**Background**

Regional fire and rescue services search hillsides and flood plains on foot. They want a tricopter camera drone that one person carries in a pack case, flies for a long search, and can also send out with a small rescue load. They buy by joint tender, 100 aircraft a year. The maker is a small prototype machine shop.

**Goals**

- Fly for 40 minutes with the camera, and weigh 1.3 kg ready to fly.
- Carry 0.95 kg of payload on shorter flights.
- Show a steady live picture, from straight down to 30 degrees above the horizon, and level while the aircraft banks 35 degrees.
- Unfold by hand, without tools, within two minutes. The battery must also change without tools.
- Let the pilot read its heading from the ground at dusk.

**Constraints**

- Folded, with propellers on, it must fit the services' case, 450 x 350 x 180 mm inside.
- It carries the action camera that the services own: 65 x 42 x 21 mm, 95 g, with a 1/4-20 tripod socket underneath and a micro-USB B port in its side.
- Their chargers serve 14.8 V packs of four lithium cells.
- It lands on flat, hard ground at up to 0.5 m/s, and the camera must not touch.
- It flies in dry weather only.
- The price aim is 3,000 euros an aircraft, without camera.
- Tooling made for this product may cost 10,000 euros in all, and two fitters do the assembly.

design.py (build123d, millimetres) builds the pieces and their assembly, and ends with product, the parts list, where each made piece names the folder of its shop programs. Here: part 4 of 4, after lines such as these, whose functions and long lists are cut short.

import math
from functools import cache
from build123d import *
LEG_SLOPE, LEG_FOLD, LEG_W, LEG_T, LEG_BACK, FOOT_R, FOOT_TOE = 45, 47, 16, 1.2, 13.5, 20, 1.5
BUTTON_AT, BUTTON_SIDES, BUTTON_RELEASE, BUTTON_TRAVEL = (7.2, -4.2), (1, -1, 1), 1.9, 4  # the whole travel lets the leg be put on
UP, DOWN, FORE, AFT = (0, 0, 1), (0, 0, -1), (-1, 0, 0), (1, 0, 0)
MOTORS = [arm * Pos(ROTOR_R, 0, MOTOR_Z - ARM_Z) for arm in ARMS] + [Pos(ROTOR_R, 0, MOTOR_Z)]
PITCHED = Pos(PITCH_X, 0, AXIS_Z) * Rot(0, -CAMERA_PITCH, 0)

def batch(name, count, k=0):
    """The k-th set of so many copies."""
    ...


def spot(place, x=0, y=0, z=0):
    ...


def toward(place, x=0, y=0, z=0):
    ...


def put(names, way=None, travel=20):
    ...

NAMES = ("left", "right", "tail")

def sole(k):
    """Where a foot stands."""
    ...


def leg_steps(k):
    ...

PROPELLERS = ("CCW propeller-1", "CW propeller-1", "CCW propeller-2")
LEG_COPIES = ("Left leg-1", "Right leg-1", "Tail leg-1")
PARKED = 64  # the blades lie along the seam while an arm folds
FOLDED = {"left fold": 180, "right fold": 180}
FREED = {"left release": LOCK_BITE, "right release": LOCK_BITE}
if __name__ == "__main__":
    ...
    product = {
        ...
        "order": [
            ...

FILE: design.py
            {"group": "boom", "steps": [put("Boom-1"), put("Boom insert-1", DOWN), put("Leg rest-1", DOWN)]}, put("@boom", AFT, 40),
            {"group": "cradle", "steps": [put("Tilt cradle-1"), put("Tilt stop pin-1", FORE), put("Tilt shaft-1", FORE), put("Cross pin-2", (0, 1, 0)), put("Lead clamp-1", (0, 1, 0)), put(["Motor stator-3", "Motor bell-3"], UP), put(batch("Motor screw", 4, 2), DOWN)]},
            {"group": "tail pod", "steps": [put("Tail pod-1"), put("Lamp board-3", DOWN), put("Tail lens-1", DOWN, 25)]},
            {"group": "tilt", "steps": [put("Tilt housing-1"), put("Window liner-1", AFT), put(["Bearing outer ring-1", "Bearing inner ring-1"], AFT), put(["Bearing outer ring-2", "Bearing inner ring-2"], FORE), put("@cradle", AFT, 30),
                                        put("Servo coupling-1", FORE), put("Cross pin-1", (0, 1, 0)), put(batch("Servo standoff", 2), FORE), put(["Servo case-1", "Servo output-1"], FORE), put(batch("Servo screw", 2), FORE, 35),
                                        put("@tail pod", DOWN, 35), put("Tail pod screw-1", DOWN)]},
            put("@tilt", AFT, 60), *leg_steps(2),
            {"group": "frame", "steps": [put("Gimbal plate-1"), put(["Gimbal stator-1", "Gimbal rotor-1"], DOWN), put(batch("Pan screw", 3), UP), put("Wire bush-1", UP), put("Gimbal controller-1", UP), put(batch("Damper", 4), UP), put("Frame plate-1", UP)]},
            put("@frame", UP, 75), put(batch("Speed controller", 3), UP, 40),
            {"group": "tray", "steps": [put("Battery tray-1"), put(batch("Tray insert", 4), DOWN), put(batch("Flight insert", 4), UP), put("Battery socket-1", AFT)]},
            put("@tray", UP, 40), put(batch("Belly screw", 4), DOWN, 30),
            {"group": "flight board", "steps": [put("Flight board-1"), put(batch("Grommet", 4), UP), put(batch("Spacer", 4), UP)]}, put("@flight board", UP), put(batch("Flight screw", 4), UP), put("Radio-1", UP),
            {"group": "dome", "steps": [put("Dome-1"), put("Antenna-1", (0, -1, 0)), put("Antenna-2", (0, 1, 0)), put("Positioning module-1", UP), put("Antenna cover-1", UP, 35), put(batch("Cover screw", 2), DOWN)]},
            put("@dome", UP, 40), put(batch("Dome screw", 4), UP),
            put("Pan arm-1", DOWN), put("Wire bush-2", DOWN), put("Wire bush-3", AFT), put(batch("Link screw", 3), DOWN),
            put(["Gimbal stator-2", "Gimbal rotor-2"], FORE), put("Roll cap-1", AFT), put(batch("Cap screw", 3), AFT), put("Roll arm-1", FORE), put("Wire bush-4", FORE), put("Wire bush-5", (0, 1, 0)), put(batch("Link screw", 3, 1), FORE),
            put(["Gimbal stator-3", "Gimbal rotor-3"], (0, -1, 0)), put("Pitch cap-1", (0, 1, 0)), put(batch("Cap screw", 3, 1), (0, 1, 0)), put("Camera cradle-1", (0, -1, 0)), put("Wire bush-6", (0, -1, 0)), put(batch("Link screw", 3, 2), (0, -1, 0)),
            put("Gimbal sensor-1", (0, -1, 0)), put("Camera-1", toward(PITCHED, x=-1), 40), put("Tripod screw-1", toward(PITCHED, z=-1), 10), put("Camera plug-1", (0, 1, 0), 8),
            put(list(PROPELLERS), UP), put(batch("Propeller clamp", 3), UP), put(batch("Propeller screw", 6), UP),
            {"group": "gauge", "steps": [put("Gauge board-1"), put(["Switch body-1", "Switch plunger-1"], FORE)]},
            {"group": "nose", "steps": [put("Battery nose-1"), put(["Charge lights-1", "Status bar-1"], AFT, 35), put("@gauge", AFT), put(batch("Gauge screw", 2), AFT)]},
            {"group": "pack", "steps": [put("Battery cap-1"), put(["Battery plug-1", "Pack fuse-1", "Balance socket-1"], FORE), put("Cells-1", FORE)]},
            {"group": "battery", "steps": [put("Battery case-1"), put("@pack", AFT, 130), put("@nose", FORE)]},
            put("@battery", FORE, 165),
        ],
        "show": [
            {"light": True, "seconds": 0.3},
            *[{"move": {**{f"{name} rotor": turns * 360 for name in NAMES}, "left fold": 0, "right fold": 0, **pose}, "seconds": 0.9, "steady": True} for turns, pose in (
                (3, {"pitch": -30, "tail tilt": 5}),
                (7, {"pan": 45, "roll": 25, "tail tilt": 30}),
                (11, {"pan": -45, "roll": -25, "pitch": -75, "tail tilt": -30}),
                (14, {"pan": 0, "roll": 0, "pitch": 0, "tail tilt": 0}))],
            # Packing, by hand: blades, arm locks, arms, buttons and legs
            {"move": {**{f"{name} rotor": 14 * 360 + PARKED for name in NAMES[:2]}, **FREED}, "seconds": 0.3},
            {"move": FOLDED, "seconds": 1.3},
            {"move": {**FOLDED, **{f"{name} button": BUTTON_RELEASE for name in NAMES}}, "seconds": 0.2},
            {"move": {**FOLDED, **{f"{name} leg": LEG_FOLD for name in NAMES}}, "seconds": 0.7},
            {"move": {**FOLDED, **{f"{name} button": 0 for name in NAMES}}, "seconds": 0.2},
        ],
        "spec": {"grams": 1300, "volts": 14.8, "watts": 149, "run_hours": 0.66,
                 # Each motor gives 8.5 N for as long as the pack lasts, which carries the craft with its payload, and 13 N for seconds.
                 "loads": [{"on": name, "newtons": 13, "way": UP, "at": spot(motor)} for name, motor in zip(("Motor seat-1", "Motor seat-2", "Tilt cradle-1"), MOTORS)]
                 # A landing at 0.5 m/s puts 52 N on each front foot and 58 N on the tail foot. The legs give 3, and the camera sinks 6 of the 7 under it.
                 + [{"on": LEG_COPIES[k], "newtons": newtons, "way": UP, "at": sole(k)} for k, newtons in ((0, 52), (2, 58))]},
    }
